We build ion implanters and look after them at our customers' sites at our own expense. We need an atmospheric wafer-handling robot of the SCARA kind, with two arms, to move 300 mm wafers between pods, aligner and load lock.

1. Carry two wafers at once, stacked at the pods' 10 mm slot pitch. Pick each wafer singly and set both down together. Rated load: 1 kg per arm, at the wafer's centre.
2. Reach 650 mm from the turning axis to the wafer's centre, moving straight in without turning the wafer.
3. Serve wafer heights from 850 to 1,120 mm above the mounting face with either arm.
4. Turn through at least 300°. Folded, with wafers, everything stays within a 360 mm radius.
5. Lift at 450 mm/s, turn at 200°/s, and go from folded to full reach in 1 s.
6. A wafer's weight may lower the tip that carries it by 1 mm at most.
7. The standing body fits a 380 mm square. Mass is 55 kg at most.
8. Our frame has four M8 threads on a 300 mm square and is open underneath. The robot must be levelled on it.
9. Our cabinet supplies 200 V three-phase motor current (17-pin circular connector, shell size 20), and encoder lines and 24 V (44-pin D-sub). Vacuum is -70 kPa in a 6 mm tube.
10. It works in ISO class 3 air. Wear particles must stay away from the wafers, and no cable or hose may show on moving parts.
11. When power fails or the stop circuit opens, nothing drops and the wafers stay held.
12. Our engineers repair it in place with hand tools. A broken wafer carrier must be exchanged and levelled, and drives readjusted, with the arms on.
13. We take 200 a year. This is a premium product: cleanliness and uptime come before price.

## Design

**Design decisions**

1. **Loads first.** Each arm carries 10 N. I estimate 20 kg of lifted parts; with 2 kg of load that is 22 kg, or 216 N. At full reach the loads tilt the carriage by 2 × 10 × 0.726 = 14.5 N m, and the arms bring this to about 26 N m.

2. **Two independent arms on one turret.** Both arms could turn about one common shoulder axis, one above the other. But an arm is about 70 mm high from link to forearm, and the upper hand would have to reach down past the lower arm to keep the 10 mm pitch. Side by side, both arms lie at the same height and are built from the same links. The shoulders stand 140 mm apart, so hubs of 68 mm radius pass with 4 mm between them.

3. **Two 185 mm links per arm, coupled 1 : -2 : 1.** A standing 60-tooth pulley drives 30 teeth at the elbow, and a standing 19-tooth pulley drives 38 at the wrist. The blade therefore runs straight and keeps its heading, with one motor per arm. With the shoulder at 78°, reach is -10 + 2 × 185 × sin 78° + 374 = 726 mm. Folded to -45°, the wrist end lies √(70² + 272²) + 40 = 321 mm from the axis. A motor at each elbow would do the same, but would put wires through the arms.

4. **Stacked hands.** The right arm carries the lower blade on a flat bracket. The left arm carries the upper blade from above, on a riser. The bracket passes 4.5 mm under the upper blade and 2 mm under its clamp. The price is that a wafer on the lower blade meets the riser once the upper hand leads by 147 mm. The controller must limit that lead to 140 mm while the lower vacuum switch reads "held".

5. **Alumina blades, 3 mm thick.** The shank is 47 mm wide and free for 290 mm up to the wafer's centre. A 1.26 N wafer bends it by 1.26 × 290³ / (3 × 370,000 × 106) = 0.26 mm. Aluminium would give 1.4 mm and miss the limit. The pads cover 196 mm², so -70 kPa holds with 13.7 N. Each blade is clamped against a steel shoe backed by four jack screws, for height and level.

6. **A round column through the body's top.** A bellows would have to fold into the 35 mm between turret and body at the bottom of the stroke, and it flexes near the wafers. I use a 132 mm column in a 1 mm gap and keep the body under suction. At 500 mm/s the column displaces 0.0137 m² × 0.5 = 6.8 L/s; the fan in the base moves 25 L/s unthrottled. At 6.8 L/s I expect about 50 Pa from the fan against 15 Pa in its grille, still to be tested.

7. **Ball screw lift, 330 mm.** A belt lift on a 20-tooth pulley would need 216 × 0.0159 = 3.4 N m, five times what a 200 W motor gives, so it would need a reducer as well. A 10 mm lead screw gives 2π × 0.64 × 0.85 / 0.01 = 340 N, and 500 mm/s at 3,000 rpm. Two size 15 rails carry four blocks at 72 mm pitch. The screw stands 94 mm off the axis, so the worst static tilt is 26 + 216 × 0.094 = 46 N m, or 320 N per block. Such blocks carry thousands.

8. **Hollow turn axis.** A solid reducer would send the harness round the outside. A hollow 50:1 strain wave unit lets a 16 mm bundle through a 21 mm bore, and its crossed rollers carry the column. A 100 W motor gives 0.32 × 1.5 × 51 × 0.65 = 16 N m and 235°/s. At full reach I estimate 1.8 kg m², so 16 N m gives 9 rad/s² and 200°/s after 0.4 s.

9. **Arm motors in the column.** Two 50 W motors with 50:1 gearheads drive the shoulders through 20:50 belts. Rated torque is 6 N m, which is 6 / 0.37 = 16 N at the wrist. With about 2.3 kg to move, that gives 7 m/s². The 123° swing then takes 0.49 s at 250°/s plus about 0.23 s for speeding up and braking. Current limits hold the gearheads to 4 N m, and the belts to 4 / 0.0159 = 250 N.

10. **Joints closed without contact.** Each arm joint is a hollow steel shaft in a preloaded angular-contact pair with non-contact seals. Labyrinths close the joints. The belts' teeth fill their grooves without play. Two eccentric idlers in each belt inside the arms tension it when turned out together, and trim the blade's line when turned against each other.

11. **Lines inside.** A chain of 48 mm radius takes the lift. A slack coil in the column takes the turn: 2.75 turns of 45 mm radius wind up to 45 × 2.75 / 3.22 = 38 mm. Turned the other way they would open to 54 mm, where the column leaves 49 mm, so the harness then lies against the wall; its wear is to be tested. The arms hold only vacuum tube, in three lengths each, joined by rotary unions, so no length is twisted by an arm joint. Under the lower bracket the tube lies in a groove, where it would show from below. A 2 mm lid closes the groove. Between the blade's jack screws, which stand 22 mm apart, the lid is 16 mm wide, so a key still reaches them; it passes 8 mm over the wrist ring.

12. **Safe without current.** The lift motor has a spring-applied brake, and the vacuum valves are open without current. The brake's plug fits no other socket on the junction board, because steady 24 V would hold the brake open.

**Making 200 a year**

- Frame, deck, turret, links and hands: milled 6061. At 200 to 400 a year, casting tools would not pay, and the bearing seats need machining anyway.
- Shafts and posts: turned 303 stainless steel, with bearing seats ground. Each seat and its shoulder are cut in one chucking.
- Large pulleys: turned 6061 with milled grooves. The forearm belt has 103 teeth, an odd number, so the post pulley's grooves stand half a pitch round.
- Body covers and the sheet brackets in the body: laser-cut 304 stainless steel, folded where needed. Link caps and hand lids: laser-cut 5052.
- Bought: motors, reducers, screw, rails, bearings, belts, idlers, unions, blades, valves, switches, chain and fan.

**Assembly and service**

- Build the lift drive and both uprights on the base plate. Lower the finished turn drive between them, then bolt on the ball nut.
- Fit service panel, column, top frame and top cover.
- Bolt on the turret floor with its motors, then the housing with the belts round its pulleys. The motor pulleys go in through the window, and the shoulder belts are tensioned there before it is closed.
- Build each forearm, then the upper link round it, and set both on the shoulder. Then fit the standing pulley there.
- Tension and trim the belts inside the arms through holes in the lids, then plug the holes.
- Close the lower bracket's groove with its lid. Fit the hands, level the blades and tighten their screws crosswise to 0.3 N m. Close the body with its covers.

**Check against the brief**

1. Two wafers at 10 mm pitch, singly or together: met, within the 140 mm lead limit. Single wafers are picked upper first and put down lower first. Wafers cannot be swapped at one station. Under 1 kg the blade bends about 2.1 mm at the wafer's centre, and its shank is stressed to 10 × 290 / 70.5 = 41 MPa, against about 300 MPa for alumina; its clamped root stays open (see 12).
2. Reach: met, 726 mm.
3. Heights: met; both blades serve 828 to 1,147 mm.
4. Turn and folded radius: met, 340° and 321 mm.
5. Lift and turn speed: met, 500 mm/s and 235°/s. Reaching out takes about 0.7 s by calculation; to be tested.
6. Sag under a wafer: 0.26 mm from the blade at the wafer's centre, about 0.5 mm at the tip with the joints; to be tested.
7. Body: met, 340 mm square. Mass: 42 kg estimated; to be weighed.
8. Frame: met, with four bolt holes on 300 mm and eight levelling threads; their screws are not included.
9. Supplies: met. Four motors with three phases and an earth each, and the base plate's earth, fill the 17 pins. The 44-pin D-sub brings encoder lines and 24 V, and the vacuum inlet takes the 6 mm tube.
10. Lines on moving parts: met, none shows. Particles: to be tested. The open gap depends on the fan running, and nothing reports a stopped fan yet: it needs a speed signal to the controller.
11. Power loss: missed if the lift belt breaks; met while it is whole and the vacuum supply lasts. The brake acts through that belt, so a broken belt would let the carriage sink, and the turret could trap a hand against the body. Before release, the brake must move from the motor to the ball screw and close by itself when the belt breaks. The screw ends 8 mm above the base plate, too low for a brake, but about 110 mm of it stay free between its support and the nut's lowest place. The brake's size and seat there, what senses the break, and how far the carriage sinks before the brake holds must still be worked out. The model doesn't have this change yet: it still shows the brake on the motor. The lift belt is replaced every two years; it carries only 18 N at rest, and its wear is to be tested. The buyer must still be asked whether the vacuum outlasts a power failure; if not, the inlet needs a check valve and a tank.
12. Repair: blade exchange and readjusting are met. For the shoulder belts the arms must reach out, because folded blades cover the turret's window. Replacing a shoulder belt still means lifting the turret housing. The clamp screws bend the ceramic root over its jacks, so the 0.3 N m limit matters; the root's stress at that torque, with its holes and the 1 kg load, must be worked out before release.
13. Price: not costed. Uptime: not shown; the lives of reducers, bearings, belts and harness are still to be worked out.

design.py (build123d, millimetres) builds the pieces and their assembly, and ends with product, the parts list, where each made piece names the folder of its shop programs. Part 1 of 5:

FILE: design.py
"""Dual-arm atmospheric wafer robot: lift, turn and two belt-coupled arms with stacked vacuum blades."""

import math
from collections import defaultdict, namedtuple

from build123d import *


X, Y, Z = Vector(1, 0, 0), Vector(0, 1, 0), Vector(0, 0, 1)
ON_FLOOR = (Align.CENTER, Align.CENTER, Align.MIN)
HANGING = (Align.CENTER, Align.CENTER, Align.MAX)
CUT = Mode.SUBTRACT


def polar(r, angle, centre=(0, 0)):
    return (centre[0] + r * math.cos(math.radians(angle)), centre[1] + r * math.sin(math.radians(angle)))


def ring_of(count, d, first=0, centre=(0, 0)):
    return [polar(d / 2, first + 360 * k / count, centre) for k in range(count)]


def four(x, y, centre=(0, 0)):
    return [(centre[0] + i * x, centre[1] + j * y) for i in (1, -1) for j in (1, -1)]


def both_ends(points):
    """A pattern and its copy half a turn round."""
    return [*points, *((-x, -y) for x, y in points)]


def flank(r1, r2, length, x):
    """Half the width, at x, of a link that tapers from radius r1 to r2."""
    slope = (r1 - r2) / length
    return (r1 - x * slope) / math.sqrt(1 - slope**2)


def centres(teeth, length):
    """The distance between two pulleys in an open belt."""
    free, step = length - BELT_PITCH * sum(teeth) / 2, BELT_PITCH * (teeth[1] - teeth[0]) / math.tau
    return round((free + math.sqrt(free**2 - 8 * step**2)) / 4, 1)


# ---------------------------------------------------------------- Fastenings and fits
Thread = namedtuple("Thread", "pitch drill clear head key counterbore")
METRIC = {2.5: Thread(0.45, 2.05, 2.9, 4.5, 2, 5), 3: Thread(0.5, 2.5, 3.4, 5.5, 2.5, 6), 4: Thread(0.7, 3.3, 4.5, 7, 3, 8),
          5: Thread(0.8, 4.2, 5.5, 8.5, 4, 10), 6: Thread(1, 5, 6.6, 10, 5, 11), 8: Thread(1.25, 6.8, 9, 13, 6, 15)}
SUNK_HEAD = 2.24  # ISO 10642 head, in thread diameters
TIGHT, SLIP = -0.02, 0.02  # reamed and bored holes
DOWEL_GRIP = {3: 5, 4: 5, 5: 8, 6: 9}  # pressed length by diameter
NUT_M8, BULKHEAD_NUT = (8, 13, 6.8), (14, 21, 7)  # thread, flats, height
KEYS, KEY_L, KEY_FROM_END = {8: (2, 1.2), 10: (3, 1.8), 14: (5, 3)}, 14, 9  # DIN 6885 A: width and seat depth by shaft
PILOT_PLAY = 0.04  # between the two parts of a made pilot
LEAD_IN = 0.5
EDGE_BREAK = 0.2  # brushed onto the cut edges of the outer sheets
NIP = 0.3  # left under each bearing clamp, so that its screws bear on the rings
CLINCH_HOLE = 4.2  # M3 press nuts and standoffs
# Bearing bores are H7, their shafts k5
BEARINGS = {"608": (8, 22, 7), "6807": (35, 47, 7), "71805": (25, 37, 7), "71807": (35, 47, 7), "71810": (50, 65, 7)}

# 5GT belts, 9 wide, whose teeth fill their grooves without play
BELT_PITCH, BELT_W, BELT_BACK, CORD_OFFSET = 5, 9, 1.5, 0.57
TOOTH_H, TOOTH_TIP_R, TOOTH_FLANK_R, TOOTH_ROOT_R = 1.93, 1.44, 2.54, 0.5
TEETH_W, RIM_T, RIM_H = 10, 1, 1.8
LIFT_TEETH, TURN_TEETH, ARM_TEETH = (24, 24), (24, 36), (20, 50)
FIXED_TEETH, ELBOW_TEETH, POST_TEETH, WRIST_TEETH, IDLER_TEETH = 60, 30, 19, 38, 16
POST_PHASE = 180 / POST_TEETH  # the forearm belt has an odd number of teeth, so the post pulley's grooves stand half a pitch round
BELTS = {"Lift belt": 240, "Turn belt": 350, "Right shoulder belt": 330, "Left shoulder belt": 325, "Link belt": 600, "Forearm belt": 515}
STOCK_TEETH_W, STOCK_RIM_T, STOCK_HUB_H = 11, 1.5, 7  # bought pulleys
STOCK_HUB_Z = STOCK_TEETH_W / 2 + STOCK_RIM_T
GEAR_RATIO, SCREW_LEAD = 50, 10

# ---------------------------------------------------------------- Axes
STROKE, LIFT_POSE = 330, 105
LIMIT_PAST, OVERTRAVEL = 2, 5  # beyond each end of it: the limit switch, then the stoppers
LIFT_RANGE = [-LIFT_POSE - OVERTRAVEL, STROKE - LIFT_POSE + OVERTRAVEL]
TURN_RANGE = 170
SHOULDER_X, SHOULDER_Y, LINK_L = 70, -10, 185
ARM_POSE, ARM_BACK, ARM_OUT = -41.5, -45, 78  # upper link, from the line of the shoulders
WRIST_Y = SHOULDER_Y + 2 * LINK_L * math.sin(math.radians(ARM_POSE))

# ---------------------------------------------------------------- Body
BODY_W, BODY_CORNER = 260, 40
BODY_H = 640
COVER_T, COVER_BEND, TOP_COVER_T, COVER_GAP = 1.2, 1.5, 1.5, 0.3
BASE_W, BASE_T, BASE_R, BASE_PITCH, BASE_SINK, JACK_OFFSET = 340, 16, 20, 300, 8.6, 10.5
BASE_BOLTS = four(BASE_PITCH / 2, BASE_PITCH / 2)
JACKS = [(x + s * math.copysign(JACK_OFFSET, x), y - s * math.copysign(JACK_OFFSET, y)) for x, y in BASE_BOLTS for s in (1, -1)]
FRAME_T, FRAME_SEAT = 12, 8
FRAME_Z = BODY_H - TOP_COVER_T - FRAME_T
UPRIGHT_W, UPRIGHT_T, STRIP_W = 100, 20, 60
UPRIGHT_X, UPRIGHT_H = BODY_W / 2 - UPRIGHT_T, FRAME_Z - BASE_T
UPRIGHT_BOLTS, UPRIGHT_DOWELS, UPRIGHT_MID = (-38, 38), (-18, 18), UPRIGHT_X + 9
HOIST_Z = 600  # an M8 thread in each side, above the centre of mass, for swivel hoist rings
FRAME_BOLTS = both_ends([(UPRIGHT_MID, y) for y in UPRIGHT_BOLTS])
BASE_DOWELS, FRAME_DOWELS = (both_ends([(UPRIGHT_MID, y) for y in row]) for row in (UPRIGHT_DOWELS, UPRIGHT_DOWELS[:1]))
SIDE_SCREW_Y, SIDE_SCREW_Z = 38, (74, 338, 602)
TOP_SCREWS = both_ends([(118, 0), (0, 116)])
RIM_SCREW_X, RIM_SCREW_Z = 78, BODY_H - 5
COLUMN_D, COLUMN_BORE, COLUMN_SEAT, COLUMN_GAP = 132, 115, 117, 1
HOOD_W, HOOD_DEPTH, HOOD_SCREWS = 96, 24, [(x, 322) for x in (55, -55)]
HOOD_H, HOOD_Z, HOOD_EAR = 76, 338, 13
SWITCH_W, SWITCH_BODY, SWITCH_DEPTH, SWITCH_X, SWITCH_Z = 40, 36, 22, 22.5, 349
DISPLAY_W, DISPLAY_H, DISPLAY_UP = 26, 11, 4
LABEL_W, LABEL_H, LABEL_T, LABEL_Z = 94, 40, 0.5, 403

# Lift: HSR15R guides, 1610 ball screw on an FK12 support
RAIL_W, RAIL_L, RAIL_Z, RAIL_PITCH, RAIL_SINK, RAIL_SEAT = 15, 480, 78, 60, 5.3, 1
RAIL_ROOM = 0.3  # each rail is pushed against one flank of its seat as it is tightened, and the other flank stands clear
RAIL_HOLES = [RAIL_PITCH * (k + 0.5) for k in range(RAIL_L // RAIL_PITCH)]
BLOCK_W, BLOCK_L, GUIDE_H, BLOCK_PITCH, BLOCK_Z = 34, 56.6, 28, 26, (-51, -123)
SCREW_Y, SCREW_D, SCREW_JOURNAL, SCREW_END = 94, 16, 12, 10
NUT_D, NUT_L, NUT_FLANGE, NUT_FLANGE_T, NUT_CIRCLE = 28, 57, 48, 10, 38
NUT_HOLES, LOCK_NUT_W, LOCK_NUT_H = ring_of(4, NUT_CIRCLE, 45), 19, 8
SUPPORT_W, SUPPORT_T, SUPPORT_PILOT, SUPPORT_PILOT_L, SUPPORT_HOLES = 44, 10, 36, 17, ring_of(4, 44, 45)
LIFT_CENTRES, TENSION_SLOT = centres(LIFT_TEETH, BELTS["Lift belt"]), 3
STAND_X, STAND_Y, STAND_ROOM, STAND_LOW, STAND_HIGH = (-92, 28), (-44, 33), 34, 42, 56
NUT_PLATE_T, NUT_PLATE_BORE = 6, 46
STAND_FEET = [(-80, -38), (16, -38), (-18, 28.5), (18, 28.5)]
LIFT_BELT_Z, SUPPORT_Z = 31, BASE_T + STAND_HIGH
JOURNAL, TOP_BEARING_Z = (SUPPORT_Z - SUPPORT_PILOT_L - 1, SUPPORT_Z + SUPPORT_T + 2), FRAME_Z + 0.5
STOPPER_L, STOPPER_HEAD = 50, 10
# The column displaces 6.8 L/s on its way down. At that flow the grille costs 15 Pa and the fan gives 50, so the body stays under suction.
FAN_W, FAN_H, FAN_BORE, FAN_HUB, FAN_HOLES = 80, 25, 77, 34, four(35.75, 35.75)
GRILLE = [*ring_of(12, 44), *ring_of(18, 66)]
Servo = namedtuple("Servo", "width length flange pilot pilot_h shaft shaft_l holes screw keyed")
LIFT_SERVO = Servo(60, 110, 6, 50, 3, 14, 30, ring_of(4, 70, 45), 5, True)
TURN_SERVO = Servo(40, 68, 5, 30, 2.5, 8, 25, ring_of(2, 46, 45), 4, True)
ARM_SERVO = Servo(40, 56, 5, 30, 2.5, 8, 25, ring_of(2, 46, 45), 4, False)
PLUG_H, PLUG_W, PLUG_L = 9, 11, 14
SENSOR_L, SENSOR_W, SENSOR_BASE, SENSOR_H, SENSOR_SLOT, SENSOR_HOLES = 26, 13, 3, 15.5, 6, both_ends([(10, 0)])
PROXIMITY_W, PROXIMITY_H = 10, 6

# Carriage, heights from the top of its deck
DECK_Z, DECK_T = 240 + LIFT_POSE, 22
DECK_OUTLINE = [(-83, -44), (-22, -73), (22, -73), (83, -44), (83, 40), (104, 58), (104, 78), (56, 118), (-28, 118), (-83, 44)]
CHEEK_W, CHEEK_T, CHEEK_H = 70, 12, 150
CHEEK_X = UPRIGHT_X + RAIL_SEAT - GUIDE_H - CHEEK_T
CHEEK_MID, CHEEK_BOLTS, CHEEK_DOWEL = CHEEK_X + CHEEK_T / 2, (-26, 26), 13
STOPPERS, DECK_BOLTS = both_ends([(CHEEK_MID, 0)]), both_ends([(CHEEK_MID, y) for y in CHEEK_BOLTS])
BLOCK_SCREWS = [hole for mid in BLOCK_Z for hole in four(BLOCK_PITCH / 2, BLOCK_PITCH / 2, (0, mid))]
FLAG_T, FLAG_L, FLAG_H, FLAG_Z, FLAG_HOLES = 1.5, 30, 24, -87, (-6, 6)
LIFT_SENSOR_Z = [DECK_Z - LIFT_POSE + FLAG_Z + rise for rise in (-LIMIT_PAST - FLAG_H / 2, 40, STROKE + LIMIT_PAST + FLAG_H / 2)]
LIFT_SENSOR_Y = (CHEEK_W + FLAG_T) / 2
GUIDE_Z, GUIDE_CLAMP_Z, GUIDE_SCREW_Z, GUIDE_SCREW_Y, GUIDE_Y, BRACKET_T = -98, -108, -90, (-24, 4), (-32, 12), 2
BUNDLE_D, COIL_BUNDLE_D, CLAMP_D, CLAMP_W, CLAMP_HOLE = 20, 16, 24, 12, 17  # cushioned clamps round the harness
CHAIN_R, CHAIN_W, CHAIN_ANGLE, CHAIN_END_L, CHAIN_TAB_W, CHAIN_SCREWS = 48, 30, -120, 12, 50, both_ends([(19, 0)])  # the cable chain is as high as a clamp
CHAIN_PAST_CLAMP = (CLAMP_W + CHAIN_END_L) / 2 + 1
GROMMET_HOLE, GROMMET_BORE = 28, 23

# Turn: hollow strain wave unit of size 25, heights from its mounting face
GEAR_Z, GEAR_D, GEAR_FIXED_H, GEAR_SPLINE_D, GEAR_SPLINE_Z, GEAR_H = -2, 110, 25, 85, 28, 38
GEAR_FIXED_HOLES, GEAR_OUT_HOLES = ring_of(12, 102, 15), ring_of(16, 77)
WAVE_BORE, WAVE_FOOT, WAVE_SHOULDER, SPRING_H = 29, -43, 40, 1
FLANGE_Z, FLANGE_RIM, FLANGE_H, FLANGE_PILOT, FLANGE_SINK = 35, 12, 27, 3, 12
COLUMN_SCREWS, COLUMN_SCREW_Z, COLUMN_SPIGOT = (45, 135, 225, 315), 7.5, COLUMN_SEAT - 0.1
GEAR_RING_D, GEAR_GROOVE, DECK_O_RING, FLANGE_O_RING, SEAL_W = 2, (3, 1.5), 85, 65, 7  # they close the reducer's grease room
TUBE_D, TUBE_SEAT, TUBE_WALL, TUBE_L, TUBE_TOP = 27, 27.06, 2, 116, 23
TUBE_BORE, BUSH_BORE, BUSH_L, BUSH_LIP = TUBE_D - 2 * TUBE_WALL, 21, 4, 3
TURN_BELT_Z, TURN_CENTRES, TURN_MOTOR_ANGLE = -30, centres(TURN_TEETH, BELTS["Turn belt"]), 50
MOUNT_L, MOUNT_W, MOUNT_H, MOUNT_FLOOR, MOUNT_ROOM, MOUNT_SINK, MOUNT_HOLES = 42, 70, 30, 6, 48, 9, four(12, 29.5)
TURN_HUB_D, TURN_HUB_H = 49, 8
TURN_SET_SCREW_Z = -TEETH_W / 2 - RIM_T - TURN_HUB_H / 2
TURN_FLAG_Z, TURN_FLAG_T, TURN_FLAG_R, COLLAR_D, COLLAR_H = -59, 2, 62, 39, 9
STOP_PIN_R, STOP_POST_R = 61, 63

# ---------------------------------------------------------------- Turret, heights from its underside
TURRET_Z, TURRET_L, TURRET_W, TURRET_Y, TURRET_H, FLOOR_T = 780, 276, 148, -4, 47, 8
SHOULDER_R = 68
SHOULDERS = [(side * SHOULDER_X, SHOULDER_Y) for side in (1, -1)]
SEAT_DEPTH = 1
COLUMN_Z = DECK_Z + GEAR_Z + FLANGE_Z + FLANGE_RIM
COLUMN_L = TURRET_Z + SEAT_DEPTH - COLUMN_Z
# Inside of the turret
COLUMN_BOLTS = [polar(62, a) for a in (45, 90, 135, 225, 270, 315)]
TURRET_WALL, TURRET_CEILING, FLOOR_SINK = 6, 28, 4.2
TURRET_SCREWS = [(side * x, y) for x, y in ((52, 64), (25, -72), polar(62, 30, (SHOULDER_X, 2)), polar(62, -30, SHOULDERS[0])) for side in (1, -1)]
TURRET_DOWELS = [(26, 64), (-26, 64)]
WINDOW_W, WINDOW_L, WINDOW_LAP, WINDOW_COVER_T, WINDOW_SCREWS = 52, 108, (2.5, 9), 1, four(10, 58.5)
ARM_CENTRES = {1: centres(ARM_TEETH, BELTS["Right shoulder belt"]), -1: centres(ARM_TEETH, BELTS["Left shoulder belt"])}
ARM_MOTOR_Y, ARM_BELT_Z = 28, 22
ARM_MOTORS = [(side * (SHOULDER_X - math.sqrt(ARM_CENTRES[side] ** 2 - (side * ARM_MOTOR_Y - SHOULDER_Y) ** 2)), side * ARM_MOTOR_Y) for side in (1, -1)]
GEARHEAD_L, GEARHEAD_SHAFT, GEARHEAD_SHAFT_L, GEARHEAD_CIRCLE, END_WASHER = 40, 10, 26, 46, (14, 2)
GEARHEAD_HOLES = ring_of(4, GEARHEAD_CIRCLE, 45)
# Each gearbox swings on a screw midway between the link hubs and is clamped by the opposite one: a key reaches both with the arms on.
PIVOT_ANGLES = [-side * math.degrees(math.acos(-x / (GEARHEAD_CIRCLE / 2))) for side, (x, _) in zip((1, -1), ARM_MOTORS)]
PIVOT_SCREWS, TENSION_SCREWS = ([polar(end * GEARHEAD_CIRCLE / 2, angle, centre) for angle, centre in zip(PIVOT_ANGLES, ARM_MOTORS)] for end in (1, -1))
COUPLING_D, COUPLING_Z = 14, -33
FLOOR_PORT_X, FLOOR_PORT_D = 38, 14
ANCHOR_T, ANCHOR_X, ANCHOR_FOOT, ANCHOR_KNEE, ANCHOR_CLAMP_Z, ANCHOR_SCREWS = 3, (-46, -27), 32, -140, -165, [(-41, 26.5), (-32, 26.5)]
COIL_R, COIL_TURNS = 45, 2.75  # the harness's slack in the column
ARM_STOP_R, ARM_STOP_ANGLE, ARM_STOP_D, ARM_STOP_L, STOP_SLOT_W = 50, -60, 6, 16, 8
BUFFER_D, BUFFER_H, BUFFER_BORE, BUFFER_GRIP, BUFFER_PAST = 12, 8, 4, 0.2, 11.5  # degrees past each end of the range, where the pin is 1 mm from it
HOME_AT = (-31, 0)  # a steel pin under each shoulder pulley, which a proximity switch sees

# The three arm joints: a hollow shaft in a preloaded pair of angular contact bearings, with its pulley below
Joint = namedtuple("Joint", "bearing bore collar screw count circle seat top ring ring_circle")
PAIR_H, SPIGOT, HUB_SINK, RING_T = 14, 2, 1.5, 3
LINK_Z, LINK_T, ELBOW_BOSS, FORE_Z, FORE_T = 49, 37.5, 41, 42, 26
SHOULDER = Joint("71810", 28, 54.5, 4, 6, 41, 30, LINK_Z + HUB_SINK, 84, 75)
ELBOW = Joint("71807", 20, 38.5, 3, 4, 28.5, 24, FORE_Z + HUB_SINK, 66, 57)
WRIST = Joint("71805", 10, 28.5, 3, 4, 18.5, 18.5, 36.5, 44, 56.5)
LABYRINTH_T, LABYRINTH_GAP, LABYRINTH_DEPTH = 2.5, 0.5, 2.5  # a rim on the clamp ring runs in a groove of the link above
Post = namedtuple("Post", "d bore foot foot_t foot_holes screw holes dowel")
FIXED_POST = Post(26, 12, 44, 7.5, ring_of(4, 35, 45), 3, ring_of(4, 19, 45), (9.5, 0))
ELBOW_POST = Post(19, 9, 34, 5.5, ring_of(3, 27, 0), 2.5, ring_of(3, 14, 0), (-7, 0))
TUBE_SLOT_W, TUBE_SLOT_H, FOOT_SINK, FOOT_DOWEL = 5.5, 4.5, 3.2, 17.5
UNION_STEM, UNION_H, UNION_OUTLET, UNION_BARB, UNION_RECESS = 5, 6.2, 5, 9, (46, 2.3)  # a rotary union passes the vacuum through each joint

# ---------------------------------------------------------------- Links, heights from their undersides
ELBOW_R, WRIST_R, LID_T, CORNER_R = 42.5, 40, 2, 5.5
SHOULDER_CAP_R, SHOULDER_CAP_INSET = 78, 1
SHOULDER_CAP_SCREWS = [polar(r, side * a) for r, a in ((69, 19), (61, 120)) for side in (1, -1)]
ELBOW_CAP_D, ELBOW_CAP_SCREWS = 77, ring_of(3, 63, 60)
RING_D, RING_RIM, RING_STEP_D, RING_STEP = 73, 1.5, 63, 4
SIDE_PLUG_ANGLE = 55  # the set screw in the round end of the forearm
# Inside of the links
CUP_D, CUP_LIP, CUP_NIP, WRIST_CLAMP_T, WRIST_CLAMP_SCREWS = 49, 1.5, 0.1, 2, ring_of(4, 42.5)
DISH_Z = -CUP_LIP - 0.5
LINK_WELL_R, LINK_THROAT, LINK_FLOOR, LINK_WALL, LINK_ROOM, LINK_STEP, LINK_CEILING = 56, (43, 51), 8, 5, (38, 152), 20.5, 33.5
LINK_LID_T, LINK_LID_X, LINK_LID_INSET, LINK_BELT_Z, LINK_IDLERS = 4, 35.5, 1.5, 15, [(120, side * 28.9) for side in (-1, 1)]
LINK_LID_SCREWS = [*((x, side * flank(SHOULDER_R - 6, ELBOW_R - 6, LINK_L, x)) for x in (58, 78, 168) for side in (1, -1)),
                   *(polar(ELBOW_R - 6, a, (LINK_L, 0)) for a in (35, -35))]
FORE_WELL_R, FORE_THROAT, FORE_FLOOR, FORE_WALL, FORE_ROOM, FORE_STEP, FORE_CEILING = 26, (31, 24), 6.5, 7, (28, 154), 18, 23
FORE_LID_X, FORE_LID_INSET, FORE_BELT_Z, FORE_IDLERS = 26, 1, 12.5, [(80, side * 16.6) for side in (-1, 1)]
FORE_LID_SCREWS = [*((x, side * flank(ELBOW_R - 4.5, WRIST_R - 4.5, LINK_L, x)) for x in (36, 105, 174) for side in (1, -1)), (LINK_L + WRIST_R - 4.5, 0)]
ECCENTRIC, ECCENTRIC_L, IDLER_BORE, IDLER_BOSS_W, ACCESS_D = 2.3, 11.5, 10, 14, 14
LINK_CLIPS, FORE_CLIPS, CLIP_Z = (66, 140), (42, 94, 147), 2.6
WRIST_UNION_Z = FORE_BELT_Z - TEETH_W / 2 - RIM_T + UNION_RECESS[1]
TALL_CLIP_Z = FORE_CEILING - WRIST_UNION_Z + UNION_OUTLET
FIXED_SHAFT_L = LINK_Z + LINK_BELT_Z - TEETH_W / 2 + SPIGOT - (FLOOR_T - SEAT_DEPTH)
ELBOW_POST_L = FORE_Z + FORE_BELT_Z - TEETH_W / 2 + SPIGOT - (LINK_LID_T - SEAT_DEPTH)

# ---------------------------------------------------------------- Hands, heights from the foot of their hubs
HAND_Z, HUB_R, SKIRT_BORE, HUB_FLOOR = 30.5, 31, CUP_D + 1, 9
BRACKET_TOP, NOSE_W, NOSE_Y, BRACKET_LID_X = 23.5, 2 * HUB_R, 84, -56
BRACKET_LID_SCREWS = [(x, side * y) for x, y in ((-26, 25), (22, 15)) for side in (1, -1)]
GROOVE_LID_W, GROOVE_LID_SCREWS = 16, [(-SHOULDER_X, 76), (-74.5, -4.5), (-46, 9.5)]
HUB_H, RISER_W, RISER_FACE, HUB_LID_SCREW = 12.5, 49, 23, polar(24, -60)
HOLDER_X, HOLDER_Y, HOLDER_UNDER, HOLDER_TOP = 102, 23, 29, 40
HOLDER_LID_SCREWS = [(x, y) for x in (-18, 39, 92) for y in (28.5, 78.5)]
HOLDER_BOLTS, HOLDER_DOWELS, RISER_PORT = four(16, 15.5, (0, 53.5)), [(-19, 53.5), (19, 53.5)], (2, 61)
BLADE_T, BLADE_PITCH, LOWER_BLADE_Z, BLADE_Y = 3, 10, 18, 46
BLADE_W, BLADE_L, FORK_W, FORK_START, FORK_FULL, FORK_CROTCH, PRONG_W = 47, 352, 88, 258, 310, 314, 12
BLADE_PADS, WAFER_CENTRE = [(0, 305), (38, 343), (-38, 343)], 328
BLADE_PORT, BLADE_SCREWS, CLAMP_T = 19, four(16, 11, (0, 19)), 2.5
SHOE_T, SHOE_GAP, SHOE_JACKS = 3, 0.5, four(11, 11, (0, BLADE_PORT))  # each blade is levelled by four jack screws at its shoe
BLADE_KEYS = {1: (-10, BLADE_PORT), -1: (-17, BLADE_PORT)}  # a pin lets each blade into its own hand only, pads up
KEEL_Z, O_RING_SEAT, BARB_Z, BARB_L = 7, (6.2, 0.75), 3.5, 8
WELL_D, TROUGH_Z, GROOVE_Z, HUB_WELL_D, RISER_BORE, HOLDER_SINK = 40, 15, 16, 32, 20, 15.5  # the tubes' ways
HOLDER_FOOT, UPPER_SEAT = HUB_H + LID_T, LOWER_BLADE_Z + BLADE_PITCH + BLADE_T
LOWER_FLOOR, UPPER_FLOOR, UPPER_TROUGH_Z = LOWER_BLADE_Z - SHOE_T - SHOE_GAP, UPPER_SEAT + SHOE_T + SHOE_GAP, 33.5

# ---------------------------------------------------------------- Service panel
PANEL_W, PANEL_TOP, PANEL_FOOT, PANEL_SHELF = 164, 290, 26, 52
PANEL_Y = -BODY_W / 2 + COVER_T + 0.1
PANEL_IN = PANEL_Y + BRACKET_T
PANEL_SCREWS = [(x, PANEL_Y + 18) for x in (-72, 18, 72)]
SHELF_HOLES, SHELF_SLOT = [(x, -96) for x in (0, 52)], 8
CHAIN_FACE, CHAIN_FOOT, CHAIN_END_Z = 2 * CHAIN_R + CLAMP_D / 2, 20, PANEL_TOP + 11  # where the chain's fixed end is held
CHAIN_FOOT_SCREWS = [polar(side * 12, CHAIN_ANGLE + 90, polar(CHAIN_FACE + 12, CHAIN_ANGLE)) for side in (1, -1)]
POWER_AT, SIGNAL_AT, INLET_AT, PANEL_WINDOW = (48, 56), (-12, 56), (-63, 56), (152, 62)
PLATE_X, PLATE_Z, PLATE_LAP, PLATE_SCREWS = (-48, 77), (26, 86), 8, four(44, 25.5, (14, 56))
POWER_SCREWS, SIGNAL_SCREWS = four(14.7, 14.7, POWER_AT), [(SIGNAL_AT[0] + x, SIGNAL_AT[1]) for x in (23.5, -23.5)]
BOARD_W, BOARD_H, BOARD_T, BOARD_Z, BOARD_HOLES, STANDOFF_H = 76, 104, 1.6, 146, four(33.5, 47.5), 6
VALVES_Z, VALVE_SCREWS, FILTER_AT, FILTER_SCREWS = 222, both_ends([(24, 0)]), (-62, 146), both_ends([(13, 0)])
LUG_T, LUG_L, WASHER_T, EAR_T, POWER_FLANGE, SIGNAL_FLANGE = 0.8, 14, 0.5, 2, 3, 1
# Earth studs. On the base plate: for the supply, the carriage and the turret, and beside each upright
EARTH_ROW, EARTH_SIDE = [(84, y) for y in (-84, -72, -60)], (95, -40)
UPRIGHT_EARTH, DECK_EARTH, TURRET_EARTH = (UPRIGHT_X, EARTH_SIDE[1], 45), (-50, -45), (44, 14)
VALVE_PORTS = (-14, -5, 5, 14)  # right blade, left blade, right switch, left switch
# Sockets of the junction board: poles and the middle of the row
SOCKETS = {"host": (14, 0, -44), "brake": (2, 29, -32), "fan": (2, 29, -21),
           "lift bottom": (3, 29, -6), "lift home": (3, 29, 5), "lift top": (3, 29, 16),
           "turn home": (3, -29, -6), "right home": (3, -29, 5), "left home": (3, -29, 16),
           "right valve": (2, -7, 45), "left valve": (2, 7, 45), "right vacuum": (3, -20, 45), "left vacuum": (3, 20, 45)}
# They are JST XH but for the brake's, a JST VH: its plug fits no socket whose steady 24 V would hold the brake open
XH_PITCH, VH_PITCH, VH_HOLE, SOCKET_H, BRAKE_SOCKET_H = 2.5, 3.96, 1.7, 10, 16.5
SOCKET_PIECES = {name: "Brake socket" if name == "brake" else f"Socket {poles} way" for name, (poles, _, _) in SOCKETS.items()}


# ================================================================ Features
def facing(normal, points):
    return [Plane(origin=p, z_dir=normal).location for p in points]


def above(z, points):
    return facing(Z, [(x, y, z) for x, y in points])


def below(z, points):
    return facing(-Z, [(x, y, z) for x, y in points])


def across(y, points, side=-1):
    """Places (x, z) on a wall at y."""
    return facing(Y * side, [(x, y, z) for x, z in points])


def moved(points, centre):
    return [(x + centre[0], y + centre[1]) for x, y in points]


def drilled(places, d, depth):
    with Locations(*places):
        Cylinder(d / 2, depth, align=HANGING, mode=CUT)


def cleared(places, m, depth):
    drilled(places, METRIC[m].clear, depth)


def tapped(places, m, depth, through=False):
    drilled(places, m, depth)
    if not through:
        drilled(places, METRIC[m].drill, depth + 2 * METRIC[m].pitch)


def head_room(m):
    return m + 0.5


def counterbored(places, m, depth, sink=None):
    cleared(places, m, depth)
    drilled(places, METRIC[m].counterbore, sink or head_room(m))


def dowel_seats(places, d):
    drilled(places, d + TIGHT, DOWEL_GRIP[d])


def countersunk(places, m, depth):
    cleared(places, m, depth)
    with Locations(*places):
        Cone(m / 2, SUNK_HEAD * m / 2, (SUNK_HEAD - 1) * m / 2, align=HANGING, mode=CUT)


def bored(places, d, depth):
    """A seat with a lead-in."""
    drilled(places, d, depth)
    with Locations(*places):
        Cone(d / 2, d / 2 + LEAD_IN, LEAD_IN, align=HANGING, mode=CUT)


def layer(sketch, z0, z1, mode=Mode.ADD, plane=Plane.XY):
    """Extrudes a sketch between two heights over the plane."""
    extrude(plane.offset(z0) * sketch, amount=z1 - z0, dir=plane.z_dir, mode=mode)


def block(x, y, z, mode=Mode.ADD):
    with Locations((x[0], y[0], z[0])):
        Box(x[1] - x[0], y[1] - y[0], z[1] - z[0], align=Align.MIN, mode=mode)


def drum(d, z0, z1, mode=Mode.ADD, at=(0, 0)):
    with Locations((*at, z0)):
        Cylinder(d / 2, z1 - z0, align=ON_FLOOR, mode=mode)


def turned(outside, inside=None, chamfers=()):
    """Revolves steps (diameter, from, to) outside and inside; chamfers are corners (diameter, z)."""
    inside = inside or [(0, outside[0][1], outside[-1][2])]
    corners = [(d / 2, z) for d, *ends in outside for z in ends] + [(d / 2, z) for d, *ends in inside[::-1] for z in ends[::-1]]
    with BuildSketch(mode=Mode.PRIVATE) as section:
        Polygon(*corners, align=None)
        if chamfers:
            chamfer([v for v in section.vertices() if any(math.dist((v.X, v.Y), (d / 2, z)) < 0.01 for d, z in chamfers)], LEAD_IN)
    revolve(Plane.XZ * section.sketch, Axis.Z)


def sharp(sketch):
    """The corners of a sketch, without its tangent joins."""
    ends = [(edge @ t, edge % t) for edge in sketch.edges() for t in (0, 1)]
    ways = lambda v: [way for point, way in ends if (point - Vector(v)).length < 1e-4]
    return [v for v in sketch.vertices() if abs(ways(v)[0].dot(ways(v)[-1])) < 0.999]


def area(x, y, mode=Mode.ADD):
    with Locations((x[0], y[0])):
        Rectangle(x[1] - x[0], y[1] - y[0], align=Align.MIN, mode=mode)


def spots(points, d, mode=CUT):
    with Locations(*points):
        Circle(d / 2, mode=mode)


def plate(x, y, r):
    with BuildSketch(mode=Mode.PRIVATE) as outline:
        area(x, y)
        fillet(outline.vertices(), r)
    return outline.sketch


def slots(points, travel, d, angle=0):
    with BuildSketch(mode=Mode.PRIVATE) as outline:
        with Locations(*points):
            SlotCenterToCenter(travel, d, rotation=angle)
    return outline.sketch


def tapered(r1, r2):
    """The plan of a link: two round ends and their tangents."""
    angle = math.degrees(math.acos((r1 - r2) / LINK_L))
    a, b, c, d = polar(r1, angle), polar(r1, -angle), polar(r2, -angle, (LINK_L, 0)), polar(r2, angle, (LINK_L, 0))
    with BuildSketch(mode=Mode.PRIVATE) as outline:
        with BuildLine():
            ThreePointArc(a, (-r1, 0), b)
            Line(b, c)
            ThreePointArc(c, (LINK_L + r2, 0), d)
            Line(d, a)
        make_face()
    return outline.sketch


def octagon(inset):
    with BuildSketch(mode=Mode.PRIVATE) as outline:
        Rectangle(BODY_W - 2 * inset, BODY_W - 2 * inset)
        chamfer(outline.vertices(), BODY_CORNER - inset * (2 - math.sqrt(2)))
        fillet(outline.vertices(), 2)
    return outline.sketch


def strip(points, t, r):
    """The section of bent sheet along its middle line."""
    with BuildSketch(mode=Mode.PRIVATE) as section:
        with BuildLine():
            FilletPolyline(*points, radius=r + t / 2)
        trace(line_width=t)
    return section.sketch


def break_edges(edges):
    """Screw holes lie under their heads, and stay as cut."""
    chamfer([edge for edge in edges if not (edge.is_closed and edge.radius < METRIC[3].clear)], EDGE_BREAK)


def tip_radius(teeth):
    return teeth * BELT_PITCH / math.tau - CORD_OFFSET


def tooth():
    """The 5GT tooth, which is also its groove; it points along -x from the belt's land."""
    centre = TOOTH_H - TOOTH_TIP_R
    offset = math.sqrt((TOOTH_FLANK_R - TOOTH_TIP_R) ** 2 - centre**2)
    half, (x, y) = TOOTH_FLANK_R - offset, polar(TOOTH_FLANK_R, math.degrees(math.atan2(offset, -centre)), (0, -offset))
    with BuildSketch(mode=Mode.PRIVATE) as form:
        with BuildLine():
            Polyline((0, -half), (1, -half), (1, half), (0, half))
            RadiusArc((0, half), (x, y), -TOOTH_FLANK_R)
            ThreePointArc((x, y), (-TOOTH_H, 0), (x, -y))
            RadiusArc((x, -y), (0, -half), -TOOTH_FLANK_R)
        make_face()
    return form.sketch


def toothed(teeth):
    """The section of a pulley, with a groove on +x and rounded tips."""
    form = tooth()
    with BuildSketch(mode=Mode.PRIVATE) as section:
        Circle(tip_radius(teeth))
        with PolarLocations(tip_radius(teeth), teeth):
            add(form, mode=CUT)
        fillet([v for v in section.vertices() if Vector(v).length > tip_radius(teeth) - 0.01], TOOTH_ROOT_R)
    return section.sketch


def grooves(teeth, z0, z1, phase=0):
    section = toothed(teeth)
    with BuildSketch(mode=Mode.PRIVATE) as gaps:
        Circle(tip_radius(teeth) + 1)
        add(section, rotation=phase, mode=CUT)
    layer(gaps.sketch, z0, z1, CUT)


def ring_groove(inside, width, z0, z1):
    with BuildSketch(mode=Mode.PRIVATE) as ring:
        Circle(inside / 2 + width)
        Circle(inside / 2, mode=CUT)
    layer(ring.sketch, z0, z1, CUT)


def rim_d(teeth):
    return round(2 * (tip_radius(teeth) + RIM_H))


def lip_bore(bearing):
    """The shoulder that touches only the outer ring."""
    return BEARINGS[bearing][1] - 4


def top_holes(joint, centre=(0, 0)):
    return ring_of(joint.count, joint.circle, 0, centre)


def foot_holes(joint):
    return ring_of(joint.count, joint.circle, 180 / joint.count)


def ring_holes(joint, centre=(0, 0)):
    return ring_of(joint.count, joint.ring_circle, 180 / joint.count, centre)


def hub_seat(joint, under, top):
    """Where a link sits on its shaft: pilot, bore, screws and dowel."""
    bored(below(under, [(0, 0)]), joint.collar + PILOT_PLAY, HUB_SINK)
    drilled(above(top, [(0, 0)]), joint.bore, top - under)
    countersunk(above(top, top_holes(joint)), joint.screw, top - under)
    drilled(above(top, foot_holes(joint)[:1]), 3 + SLIP, top - under)


def labyrinth(joint):
    """The groove under a link, for the rim of the clamp ring."""
    ring_groove(lip_bore(joint.bearing) - 2 * LABYRINTH_GAP, LABYRINTH_T + 2 * LABYRINTH_GAP, 0, LABYRINTH_DEPTH)


def bearing_seat(joint, centre, top, under):
    """A bore for a bearing pair, with its lip and the recess of its clamp ring."""
    floor = top - RING_T - NIP
    drilled(above(top, [centre]), joint.ring + 0.4, top - floor)
    bored(above(floor, [centre]), BEARINGS[joint.bearing][1], PAIR_H - NIP)
    drilled(above(top, [centre]), lip_bore(joint.bearing), top - under)
    tapped(above(floor, ring_holes(joint, centre)), 3, 8)


def idler_screws(idlers):
    return moved(idlers, (ECCENTRIC, 0))


def sensor_holes(place):
    return [place * Pos(x, y) for x, y in SENSOR_HOLES]


def lift_sensor(z):
    return Plane(origin=(UPRIGHT_X, LIFT_SENSOR_Y, z), x_dir=-Y, z_dir=-X).location


def turn_sensor():
    return Plane(origin=(CHEEK_X, 0, TURN_FLAG_Z + TURN_FLAG_T / 2), x_dir=Z, z_dir=-X).location


def stop_point(side, angle):
    """The stop pin of a shoulder, with its link at that angle."""
    x, y = polar(ARM_STOP_R, angle + ARM_STOP_ANGLE, SHOULDERS[0])
    return (side * x, y)


def buffers():
    return [stop_point(side, angle) for side in (1, -1) for angle in (ARM_BACK - BUFFER_PAST, ARM_OUT + BUFFER_PAST)]


def link_turn(side):
    return Rot(0, 0, 90 + side * (ARM_POSE - 90))


def arm_sensor(side):
    return Pos(side * SHOULDER_X, SHOULDER_Y, FLOOR_T) * link_turn(side) * Pos(*HOME_AT) * Rot(0, 0, 90 * side)


def chain_plane():
    """The upright plane of the cable chain, x toward its fixed end."""
    return Plane.XZ.rotated((0, 0, CHAIN_ANGLE))


def chain_tab(face, z):
    """A place on a tab across that plane, looking toward the turn axis."""
    along = chain_plane().x_dir
    return Plane(origin=along * face + Z * z, x_dir=Z.cross(along), z_dir=-along).location


def chain_tab_holes(face, clamp_z, end_z):
    return [chain_tab(face, clamp_z) * Pos(-CLAMP_HOLE, 0), *(chain_tab(face, end_z) * Pos(hole) for hole in CHAIN_SCREWS)]


def mount_holes():
    return [(v.X, v.Y) for v in (Vector(TURN_CENTRES + x, y).rotate(Axis.Z, TURN_MOTOR_ANGLE) for x, y in MOUNT_HOLES)]


def column_screws(r, z):
    return [facing(Vector(*polar(1, a)), [(*polar(r, a), z)])[0] for a in COLUMN_SCREWS]


def panel_posts():
    return [*moved(BOARD_HOLES, (0, BOARD_Z)), *moved(VALVE_SCREWS, (0, VALVES_Z)), *moved(FILTER_SCREWS, FILTER_AT)]


# ================================================================ Made pieces: body
def make_base_plate():
    """Mounting face: four M8 on a 300 square, with M8 x 1 levelling threads"""
    with BuildPart() as base:
        with BuildSketch():
            RectangleRounded(BASE_W, BASE_W, BASE_R)
        extrude(amount=BASE_T)
        counterbored(above(BASE_T, BASE_BOLTS), 8, BASE_T, BASE_SINK)
        tapped(above(BASE_T, JACKS + STOPPERS), 8, BASE_T, through=True)
        counterbored(below(0, FRAME_BOLTS), 6, BASE_T)
        dowel_seats(above(BASE_T, BASE_DOWELS), 5)
        counterbored(below(0, moved(STAND_FEET, (0, SCREW_Y))), 4, BASE_T)
        tapped(above(BASE_T, [*FAN_HOLES, *PANEL_SCREWS, *EARTH_ROW, *both_ends([EARTH_SIDE])]), 4, 12)
        drilled(above(BASE_T, GRILLE), 9, BASE_T)
    return base.part


def make_upright():
    """A side of the frame: the rail lies in its inner face, and a strip of it shows between the covers."""
    with BuildPart() as upright:
        with BuildSketch():
            area((0, UPRIGHT_T - COVER_T), (-UPRIGHT_W / 2, UPRIGHT_W / 2))
            area((0, UPRIGHT_T), (-STRIP_W / 2, STRIP_W / 2))
            area((0, RAIL_SEAT), (-RAIL_W / 2, RAIL_W / 2 + RAIL_ROOM), CUT)
        extrude(amount=UPRIGHT_H)
        tapped(facing(-X, [(RAIL_SEAT, 0, RAIL_Z - BASE_T + z) for z in RAIL_HOLES]), 4, 12)
        tapped([Pos(-UPRIGHT_X, 0, -BASE_T) * hole for z in LIFT_SENSOR_Z for hole in sensor_holes(lift_sensor(z))], 3, 7)
        tapped(facing(X, [(UPRIGHT_T - COVER_T, s * SIDE_SCREW_Y, z - BASE_T) for s in (1, -1) for z in SIDE_SCREW_Z]), 3, 8)
        tapped(facing(X, [(UPRIGHT_T, 0, HOIST_Z - BASE_T)]), 8, 13)
        tapped(facing(-X, [Vector(UPRIGHT_EARTH) - (UPRIGHT_X, 0, BASE_T)]), 4, 9)
        bolts, dowels = ([(UPRIGHT_MID - UPRIGHT_X, y) for y in row] for row in (UPRIGHT_BOLTS, UPRIGHT_DOWELS))
        tapped(below(0, bolts) + above(UPRIGHT_H, bolts), 6, 13)
        drilled(below(0, dowels) + above(UPRIGHT_H, dowels[:1]), 5 + SLIP, 10)
    return upright.part


def make_top_frame():
    """Ties the uprights; the ball screw's upper bearing floats in it"""
    with BuildPart() as frame:
        layer(octagon(COVER_T), 0, FRAME_T)
        drilled(above(FRAME_T, [(0, 0)]), COLUMN_D + 4 * COLUMN_GAP, FRAME_T)
        bored(below(0, [(0, SCREW_Y)]), BEARINGS["608"][1], FRAME_SEAT)
        drilled(below(0, [(0, SCREW_Y)]), lip_bore("608"), FRAME_T)
        counterbored(above(FRAME_T, FRAME_BOLTS), 6, FRAME_T)
        dowel_seats(below(0, FRAME_DOWELS), 5)
        tapped(above(FRAME_T, STOPPERS), 8, FRAME_T, through=True)
        tapped(above(FRAME_T, TOP_SCREWS), 3, 8)
        for side in (1, -1):
            tapped(across(side * (BODY_W / 2 - COVER_T), [(x, RIM_SCREW_Z - FRAME_Z) for x in (RIM_SCREW_X, -RIM_SCREW_X)], side), 3, 8)
    return frame.part


def make_top_cover():
    with BuildPart() as cover:
        layer(octagon(COVER_T + COVER_GAP), 0, TOP_COVER_T)
        drilled(above(TOP_COVER_T, [(0, 0)]), COLUMN_D + 2 * COLUMN_GAP, TOP_COVER_T)
        cleared(above(TOP_COVER_T, TOP_SCREWS), 3, TOP_COVER_T)
        break_edges(cover.faces().sort_by(Axis.Z)[-1].edges())
    return cover.part


def cover_screws():
    """On the outside of the front cover; the rear one has the same, half a turn round."""
    rim = across(-BODY_W / 2, [(x, RIM_SCREW_Z) for x in (RIM_SCREW_X, -RIM_SCREW_X)])
    return rim, *(facing(X * s, [(s * BODY_W / 2, -SIDE_SCREW_Y, z) for z in SIDE_SCREW_Z]) for s in (1, -1))


def folded_rear_cover():
    half = (BODY_W - COVER_T) / 2
    flat = half - BODY_CORNER + COVER_T / 2 * (2 - math.sqrt(2))
    edge = -STRIP_W / 2 - COVER_GAP
    with BuildPart() as cover:
        layer(strip([(-half, edge), (-half, -flat), (-flat, -half), (flat, -half), (half, -flat), (half, edge)], COVER_T, COVER_BEND), BASE_T + COVER_GAP, BODY_H)
        drilled([hole for row in cover_screws() for hole in row], 3.6, COVER_T)
    return cover.part


def folded_front_cover():
    inside, half_w, half_h = (BODY_W / 2 - COVER_T, BODY_W / 2), HOOD_W / 2 + COVER_BEND, HOOD_H / 2 + 2 * COVER_GAP
    with BuildPart() as cover:
        add(folded_rear_cover())
        drilled(across(-BODY_W / 2, HOOD_SCREWS), 3.6, COVER_T)
        layer(plate((-half_w, half_w), (HOOD_Z - half_h, HOOD_Z + half_h), 1), *inside, CUT, Plane.XZ)
        # Window round the connectors
        layer(plate((-PANEL_WINDOW[0] / 2, PANEL_WINDOW[0] / 2), (POWER_AT[1] - PANEL_WINDOW[1] / 2, POWER_AT[1] + PANEL_WINDOW[1] / 2), 4), *inside, CUT, Plane.XZ)
    return cover.part


def brushed(folded):
    """Breaks the edges between the two skins of a cover and its cut faces."""
    through_sheet = lambda edge: abs(edge.length - COVER_T) < 0.01
    with BuildPart() as cover:
        add(folded)
        cut_faces = [face for face in cover.faces() if any(map(through_sheet, face.edges()))]
        break_edges([edge for face in cut_faces for edge in face.edges() if not through_sheet(edge)])
    return cover.part


def make_rear_cover():
    return brushed(folded_rear_cover())


def make_front_cover():
    return brushed(folded_front_cover())


def make_switch_hood():
    """Stands out through the front cover; y = 0 on the cover's face."""
    t, r = COVER_T, COVER_BEND
    x, z, front, ear = (HOOD_W - t) / 2, (HOOD_H - t) / 2, t / 2 - HOOD_DEPTH, HOOD_W / 2 + HOOD_EAR
    with BuildPart() as hood:
        layer(strip([(-ear, 1.5 * t), (-x, 1.5 * t), (-x, front), (x, front), (x, 1.5 * t), (ear, 1.5 * t)], t, r), -HOOD_H / 2 + r + t, HOOD_H / 2 - r - t)
        layer(strip([(t, -z), (front, -z), (front, z), (t, z)], t, r), -HOOD_W / 2 + r + t, HOOD_W / 2 - r - t, plane=Plane.YZ)
        drilled(across(t, moved(HOOD_SCREWS, (0, -HOOD_Z))), CLINCH_HOLE, t)
        with Locations(*[(side * SWITCH_X, front, SWITCH_Z - HOOD_Z) for side in (1, -1)]):
            Box(SWITCH_BODY + 0.4, t, SWITCH_BODY + 0.4, mode=CUT)
    return hood.part


def make_rating_plate():
    with BuildPart() as label:
        with BuildSketch():
            RectangleRounded(LABEL_W, LABEL_H, 2)
        extrude(amount=LABEL_T)
        break_edges(label.faces().sort_by(Axis.Z)[-1].edges())
    return label.part


def make_service_panel():
    """Carries the connector plate, the board, the valves and the chain anchor; the harness lifts out of its slots"""
    t = BRACKET_T
    y, foot, shelf = PANEL_Y + t / 2, BASE_T + t / 2, PANEL_TOP - t / 2
    with BuildPart() as panel:
        layer(strip([(PANEL_Y + PANEL_FOOT, foot), (y, foot), (y, shelf), (PANEL_Y + PANEL_SHELF, shelf)], t, t), -PANEL_W / 2, PANEL_W / 2, plane=Plane.YZ)
        cleared(above(BASE_T + t, PANEL_SCREWS), 4, t)
        drilled(above(PANEL_TOP, SHELF_HOLES), GROMMET_HOLE, t)
        for x, middle in SHELF_HOLES:
            block((x - SHELF_SLOT / 2, x + SHELF_SLOT / 2), (middle, PANEL_Y + PANEL_SHELF), (PANEL_TOP - t, PANEL_TOP), CUT)
        with Locations(chain_tab(CHAIN_FACE + 1, PANEL_TOP)):
            Box(CHAIN_W + 4, 4 * t, CHAIN_R, align=ON_FLOOR, mode=CUT)
        drilled(above(PANEL_TOP, CHAIN_FOOT_SCREWS) + across(PANEL_Y, panel_posts()), CLINCH_HOLE, t)
        drilled(across(PANEL_Y, [INLET_AT]), 14.4, t)
        cleared(across(PANEL_Y, PLATE_SCREWS), 3, t)
        layer(plate(*[(low + PLATE_LAP, high - PLATE_LAP) for low, high in (PLATE_X, PLATE_Z)], 3), -PANEL_IN, -PANEL_Y, CUT, Plane.XZ)
    return panel.part


def make_chain_anchor():
    """Stands on the panel's shelf with the fixed end of the cable chain and a clamp for the harness"""
    t, clamp_z = BRACKET_T, CHAIN_END_Z + CHAIN_PAST_CLAMP
    tab, foot = CHAIN_FACE + t / 2, PANEL_TOP + t / 2
    with BuildPart() as anchor:
        layer(strip([(CHAIN_FACE + CHAIN_FOOT, foot), (tab, foot), (tab, clamp_z + 7)], t, t), -CHAIN_TAB_W / 2, CHAIN_TAB_W / 2, plane=chain_plane())
        cleared(above(PANEL_TOP + t, CHAIN_FOOT_SCREWS), 3, t)
        drilled(chain_tab_holes(CHAIN_FACE, clamp_z, CHAIN_END_Z), CLINCH_HOLE, t)
    return anchor.part


def make_connector_plate():
    """Comes off inward with the whole harness, so that a new turn belt can be passed over it"""
    with BuildPart() as carrier:
        with BuildSketch():
            add(plate(PLATE_X, PLATE_Z, 3))
            spots(PLATE_SCREWS + POWER_SCREWS + SIGNAL_SCREWS, CLINCH_HOLE)
            spots([POWER_AT], 29.5)  # MS3102, shell 20
            with Locations(SIGNAL_AT):
                RectangleRounded(38.8, 11.4, 2, mode=CUT)  # D-sub, shell B
        extrude(amount=BRACKET_T)
    return carrier.part

def make_junction_board():
    with BuildPart() as board:
        with BuildSketch():
            Rectangle(BOARD_W, BOARD_H)
            spots(BOARD_HOLES, 3.2)
            spots(moved(both_ends([(VH_PITCH / 2, 0)]), SOCKETS["brake"][1:]), VH_HOLE)
        extrude(amount=BOARD_T)
    return board.part


# ================================================================ Made pieces: lift and turn
def make_lift_stand():
    motor = (-LIFT_CENTRES, 0)
    outline = plate(STAND_X, STAND_Y, 6)
    with BuildPart() as stand:
        layer(outline, 0, STAND_HIGH)
        block((STAND_X[0], -SUPPORT_W / 2 - 4), STAND_Y, (STAND_LOW, STAND_HIGH), CUT)
        block(STAND_X, (STAND_Y[0] + 12, STAND_Y[1] - 9), (0, STAND_ROOM), CUT)
        block((STAND_X[0], -SUPPORT_W / 2 - 4), (0, STAND_Y[1]), (0, STAND_ROOM), CUT)
        bored(above(STAND_HIGH, [(0, 0)]), SUPPORT_PILOT + SLIP, STAND_HIGH - STAND_ROOM)
        tapped(above(STAND_HIGH, SUPPORT_HOLES), 4, 12)
        layer(slots([motor], TENSION_SLOT, LIFT_SERVO.pilot + 0.2), STAND_ROOM, STAND_LOW, CUT)
        layer(slots(moved(LIFT_SERVO.holes, motor), TENSION_SLOT, METRIC[5].clear), STAND_ROOM, STAND_LOW, CUT)
        tapped(below(0, STAND_FEET), 4, 10)
    return stand.part


def make_lift_nut_plate():
    """Slides under the stand with the motor, whose screws come from above."""
    with BuildPart() as nuts:
        with BuildSketch():
            RectangleRounded(LIFT_SERVO.width, LIFT_SERVO.width, 5)
            Circle(NUT_PLATE_BORE / 2, mode=CUT)
        extrude(amount=NUT_PLATE_T)
        tapped(above(NUT_PLATE_T, LIFT_SERVO.holes), LIFT_SERVO.screw, NUT_PLATE_T, through=True)
    return nuts.part


def make_cheek():
    with BuildPart() as cheek:
        block((0, CHEEK_T), (-CHEEK_W / 2, CHEEK_W / 2), (-DECK_T - CHEEK_H, -DECK_T))
        counterbored(facing(-X, [(0, y, z) for y, z in BLOCK_SCREWS]), 4, CHEEK_T)
        tapped([Pos(-CHEEK_X, 0) * hole for hole in sensor_holes(turn_sensor())], 3, 7)
        tapped(facing(-X, [(0, -y, GUIDE_SCREW_Z) for y in GUIDE_SCREW_Y]), 4, CHEEK_T, through=True)
        tapped(above(-DECK_T, [(CHEEK_T / 2, y) for y in CHEEK_BOLTS]), 5, 11)
        dowel_seats(above(-DECK_T, [(CHEEK_T / 2, CHEEK_DOWEL)]), 4)
        tapped(across(CHEEK_W / 2, [(CHEEK_T / 2, FLAG_Z + z) for z in FLAG_HOLES], 1), 3, 6)
    return cheek.part


def make_carriage_deck():
    with BuildPart() as deck:
        with BuildSketch() as outline:
            Polygon(*DECK_OUTLINE, align=None)
            fillet(outline.vertices(), 10)
        extrude(amount=-DECK_T)
        bored(above(0, [(0, 0)]), GEAR_D + SLIP, -GEAR_Z)
        bored(above(GEAR_Z, [(0, 0)]), BEARINGS["6807"][1], BEARINGS["6807"][2])
        drilled(above(0, [(0, 0)]), lip_bore("6807"), DECK_T)
        bored(below(-DECK_T, [(0, 0)]), BEARINGS["6807"][1], SEAL_W)
        ring_groove(DECK_O_RING, GEAR_GROOVE[0], GEAR_Z - GEAR_GROOVE[1], GEAR_Z)
        tapped(above(GEAR_Z, GEAR_FIXED_HOLES) + below(-DECK_T, [DECK_EARTH]), 4, 12)
        bored(below(-DECK_T, [(0, SCREW_Y)]), NUT_D + 1, DECK_T)  # the nut centres itself on the screw before it is tightened
        tapped(below(-DECK_T, moved(NUT_HOLES, (0, SCREW_Y))), 5, 12)
        counterbored(above(0, DECK_BOLTS), 5, DECK_T)
        drilled(below(-DECK_T, both_ends([(CHEEK_MID, CHEEK_DOWEL)])), 4 + SLIP, 8)
        layer(slots(mount_holes(), TENSION_SLOT, 5.5, TURN_MOTOR_ANGLE), -DECK_T, 0, CUT)
        layer(slots(mount_holes(), TENSION_SLOT, 10, TURN_MOTOR_ANGLE), -MOUNT_SINK, 0, CUT)
        tapped(above(0, [(0, -STOP_POST_R)]), 6, 13)
    return deck.part


def make_turn_motor_mount():
    with BuildPart() as mount:
        with BuildSketch():
            RectangleRounded(MOUNT_L, MOUNT_W, 5)
        extrude(amount=MOUNT_H)
        block((-MOUNT_L, MOUNT_L), (-MOUNT_ROOM / 2, MOUNT_ROOM / 2), (MOUNT_FLOOR, MOUNT_H), CUT)
        bored(below(0, [(0, 0)]), TURN_SERVO.pilot + SLIP, MOUNT_FLOOR)
        tapped(below(0, TURN_SERVO.holes), 4, MOUNT_FLOOR, through=True)
        tapped(above(MOUNT_H, MOUNT_HOLES), 5, 14)
    return mount.part


def make_lift_flag():
    with BuildPart() as flag:
        layer(plate((-CHEEK_T / 2, FLAG_L - CHEEK_T / 2), (-FLAG_H / 2, FLAG_H / 2), 2), 0, FLAG_T)
        cleared(above(FLAG_T, [(0, y) for y in FLAG_HOLES]), 3, FLAG_T)
    return flag.part


def make_cable_bracket():
    """Holds the harness on the turn axis, and under it the moving end of the cable chain."""
    t, end_z = BRACKET_T, GUIDE_CLAMP_Z - CHAIN_PAST_CLAMP
    foot, level, tab, root = t / 2 - CHEEK_X, GUIDE_Z - t / 2, (CLAMP_D + t) / 2, 3 * t
    corner = lambda along, side: polar(side * CHAIN_TAB_W / 2, CHAIN_ANGLE + 90, polar(tab + along, CHAIN_ANGLE))
    with BuildPart() as bracket:
        with BuildSketch(Plane.XY.offset(GUIDE_Z - t)):
            Polygon(*[(foot + root, y) for y in GUIDE_Y[::-1]], corner(3 * root, 1), corner(root, 1), corner(root, -1), align=None)
            area((foot + 1.5 * t, foot + root), GUIDE_Y)
        extrude(amount=t, dir=Z)
        layer(strip([(foot, GUIDE_SCREW_Z + 8), (foot, level), (foot + root, level)], t, t), -GUIDE_Y[1], -GUIDE_Y[0], plane=Plane.XZ)
        layer(strip([(tab + root, level), (tab, level), (tab, end_z - CHAIN_END_L / 2)], t, t), -CHAIN_TAB_W / 2, CHAIN_TAB_W / 2, plane=chain_plane())
        cleared(facing(X, [(t - CHEEK_X, y, GUIDE_SCREW_Z) for y in GUIDE_SCREW_Y]), 4, t)
        drilled(chain_tab_holes(CLAMP_D / 2, GUIDE_CLAMP_Z, end_z), CLINCH_HOLE, t)
    return bracket.part


def make_turn_flag():
    with BuildPart() as flag:
        with BuildSketch() as outline:
            Circle(COLLAR_D / 2)
            area((-TURN_FLAG_R, 0), (-4, 4))
            fillet(sharp(outline), 3.5)
        extrude(amount=TURN_FLAG_T)
        drum(COLLAR_D, 0, COLLAR_H)
        bored(above(COLLAR_H, [(0, 0)]), TUBE_SEAT, COLLAR_H)
        tapped(across(-COLLAR_D / 2, [(0, COLLAR_H / 2)]), 4, COLLAR_D / 2, through=True)
    return flag.part


def make_cable_tube():
    with BuildPart() as tube:
        turned([(TUBE_D, 0, TUBE_L)], [(TUBE_BORE, 0, TUBE_L)])
    return tube.part


def make_turn_pulley():
    teeth, bore, hub = TURN_TEETH[1], BEARINGS["6807"][0] + SLIP, TURN_HUB_D
    foot = -TEETH_W / 2 - RIM_T - TURN_HUB_H
    with BuildPart() as pulley:
        turned([(hub, foot, -TEETH_W / 2 - RIM_T), (rim_d(teeth), -TEETH_W / 2 - RIM_T, -TEETH_W / 2), (2 * tip_radius(teeth), -TEETH_W / 2, TEETH_W / 2)],
               [(bore, foot, TEETH_W / 2)], [(bore, foot), (bore, TEETH_W / 2), (hub, foot), (2 * tip_radius(teeth), TEETH_W / 2)])
        grooves(teeth, -TEETH_W / 2, TEETH_W / 2)
        tapped([facing(way, [way * hub / 2 + Z * TURN_SET_SCREW_Z])[0] for way in (-X, -Y)], 4, hub / 2 - 10, through=True)
    return pulley.part


def turned_flange():
    seat = WAVE_SHOULDER + BEARINGS["6807"][2] + SPRING_H - FLANGE_Z
    pilot, bore, socket, way = GEAR_SPLINE_D + SLIP, BEARINGS["6807"][1], TUBE_SEAT, TUBE_BORE
    with BuildPart() as flange:
        turned([(COLUMN_D, 0, FLANGE_RIM), (COLUMN_SPIGOT, FLANGE_RIM, FLANGE_H)],
               [(pilot, 0, FLANGE_PILOT), (bore, FLANGE_PILOT, seat), (lip_bore("6807"), seat, seat + 1.5), (socket, seat + 1.5, TUBE_TOP), (way, TUBE_TOP, FLANGE_H)],
               [(COLUMN_D, 0), (COLUMN_SPIGOT, FLANGE_H), (pilot, 0), (bore, FLANGE_PILOT), (socket, seat + 1.5), (way, FLANGE_H)])
    return flange.part


def make_column_flange():
    with BuildPart() as flange:
        add(turned_flange())
        ring_groove(FLANGE_O_RING - 1, GEAR_GROOVE[0], FLANGE_PILOT, FLANGE_PILOT + GEAR_GROOVE[1])
        counterbored(above(FLANGE_H, GEAR_OUT_HOLES), 4, FLANGE_H - FLANGE_PILOT, FLANGE_SINK)
        tapped(column_screws(COLUMN_SPIGOT / 2, FLANGE_RIM + COLUMN_SCREW_Z), 5, 11)
        dowel_seats(below(0, [(0, STOP_PIN_R)]), 6)
    return flange.part


def make_column():
    seat = FLANGE_H - FLANGE_RIM + 1
    with BuildPart() as column:
        turned([(COLUMN_D - PILOT_PLAY, 0, COLUMN_L)], [(COLUMN_SEAT, 0, seat), (COLUMN_BORE, seat, COLUMN_L)], [(COLUMN_SEAT, 0), (COLUMN_D - PILOT_PLAY, COLUMN_L)])
        countersunk(column_screws(COLUMN_D / 2, COLUMN_SCREW_Z), 5, 10)
        tapped(above(COLUMN_L, COLUMN_BOLTS), 4, 11)
    return column.part
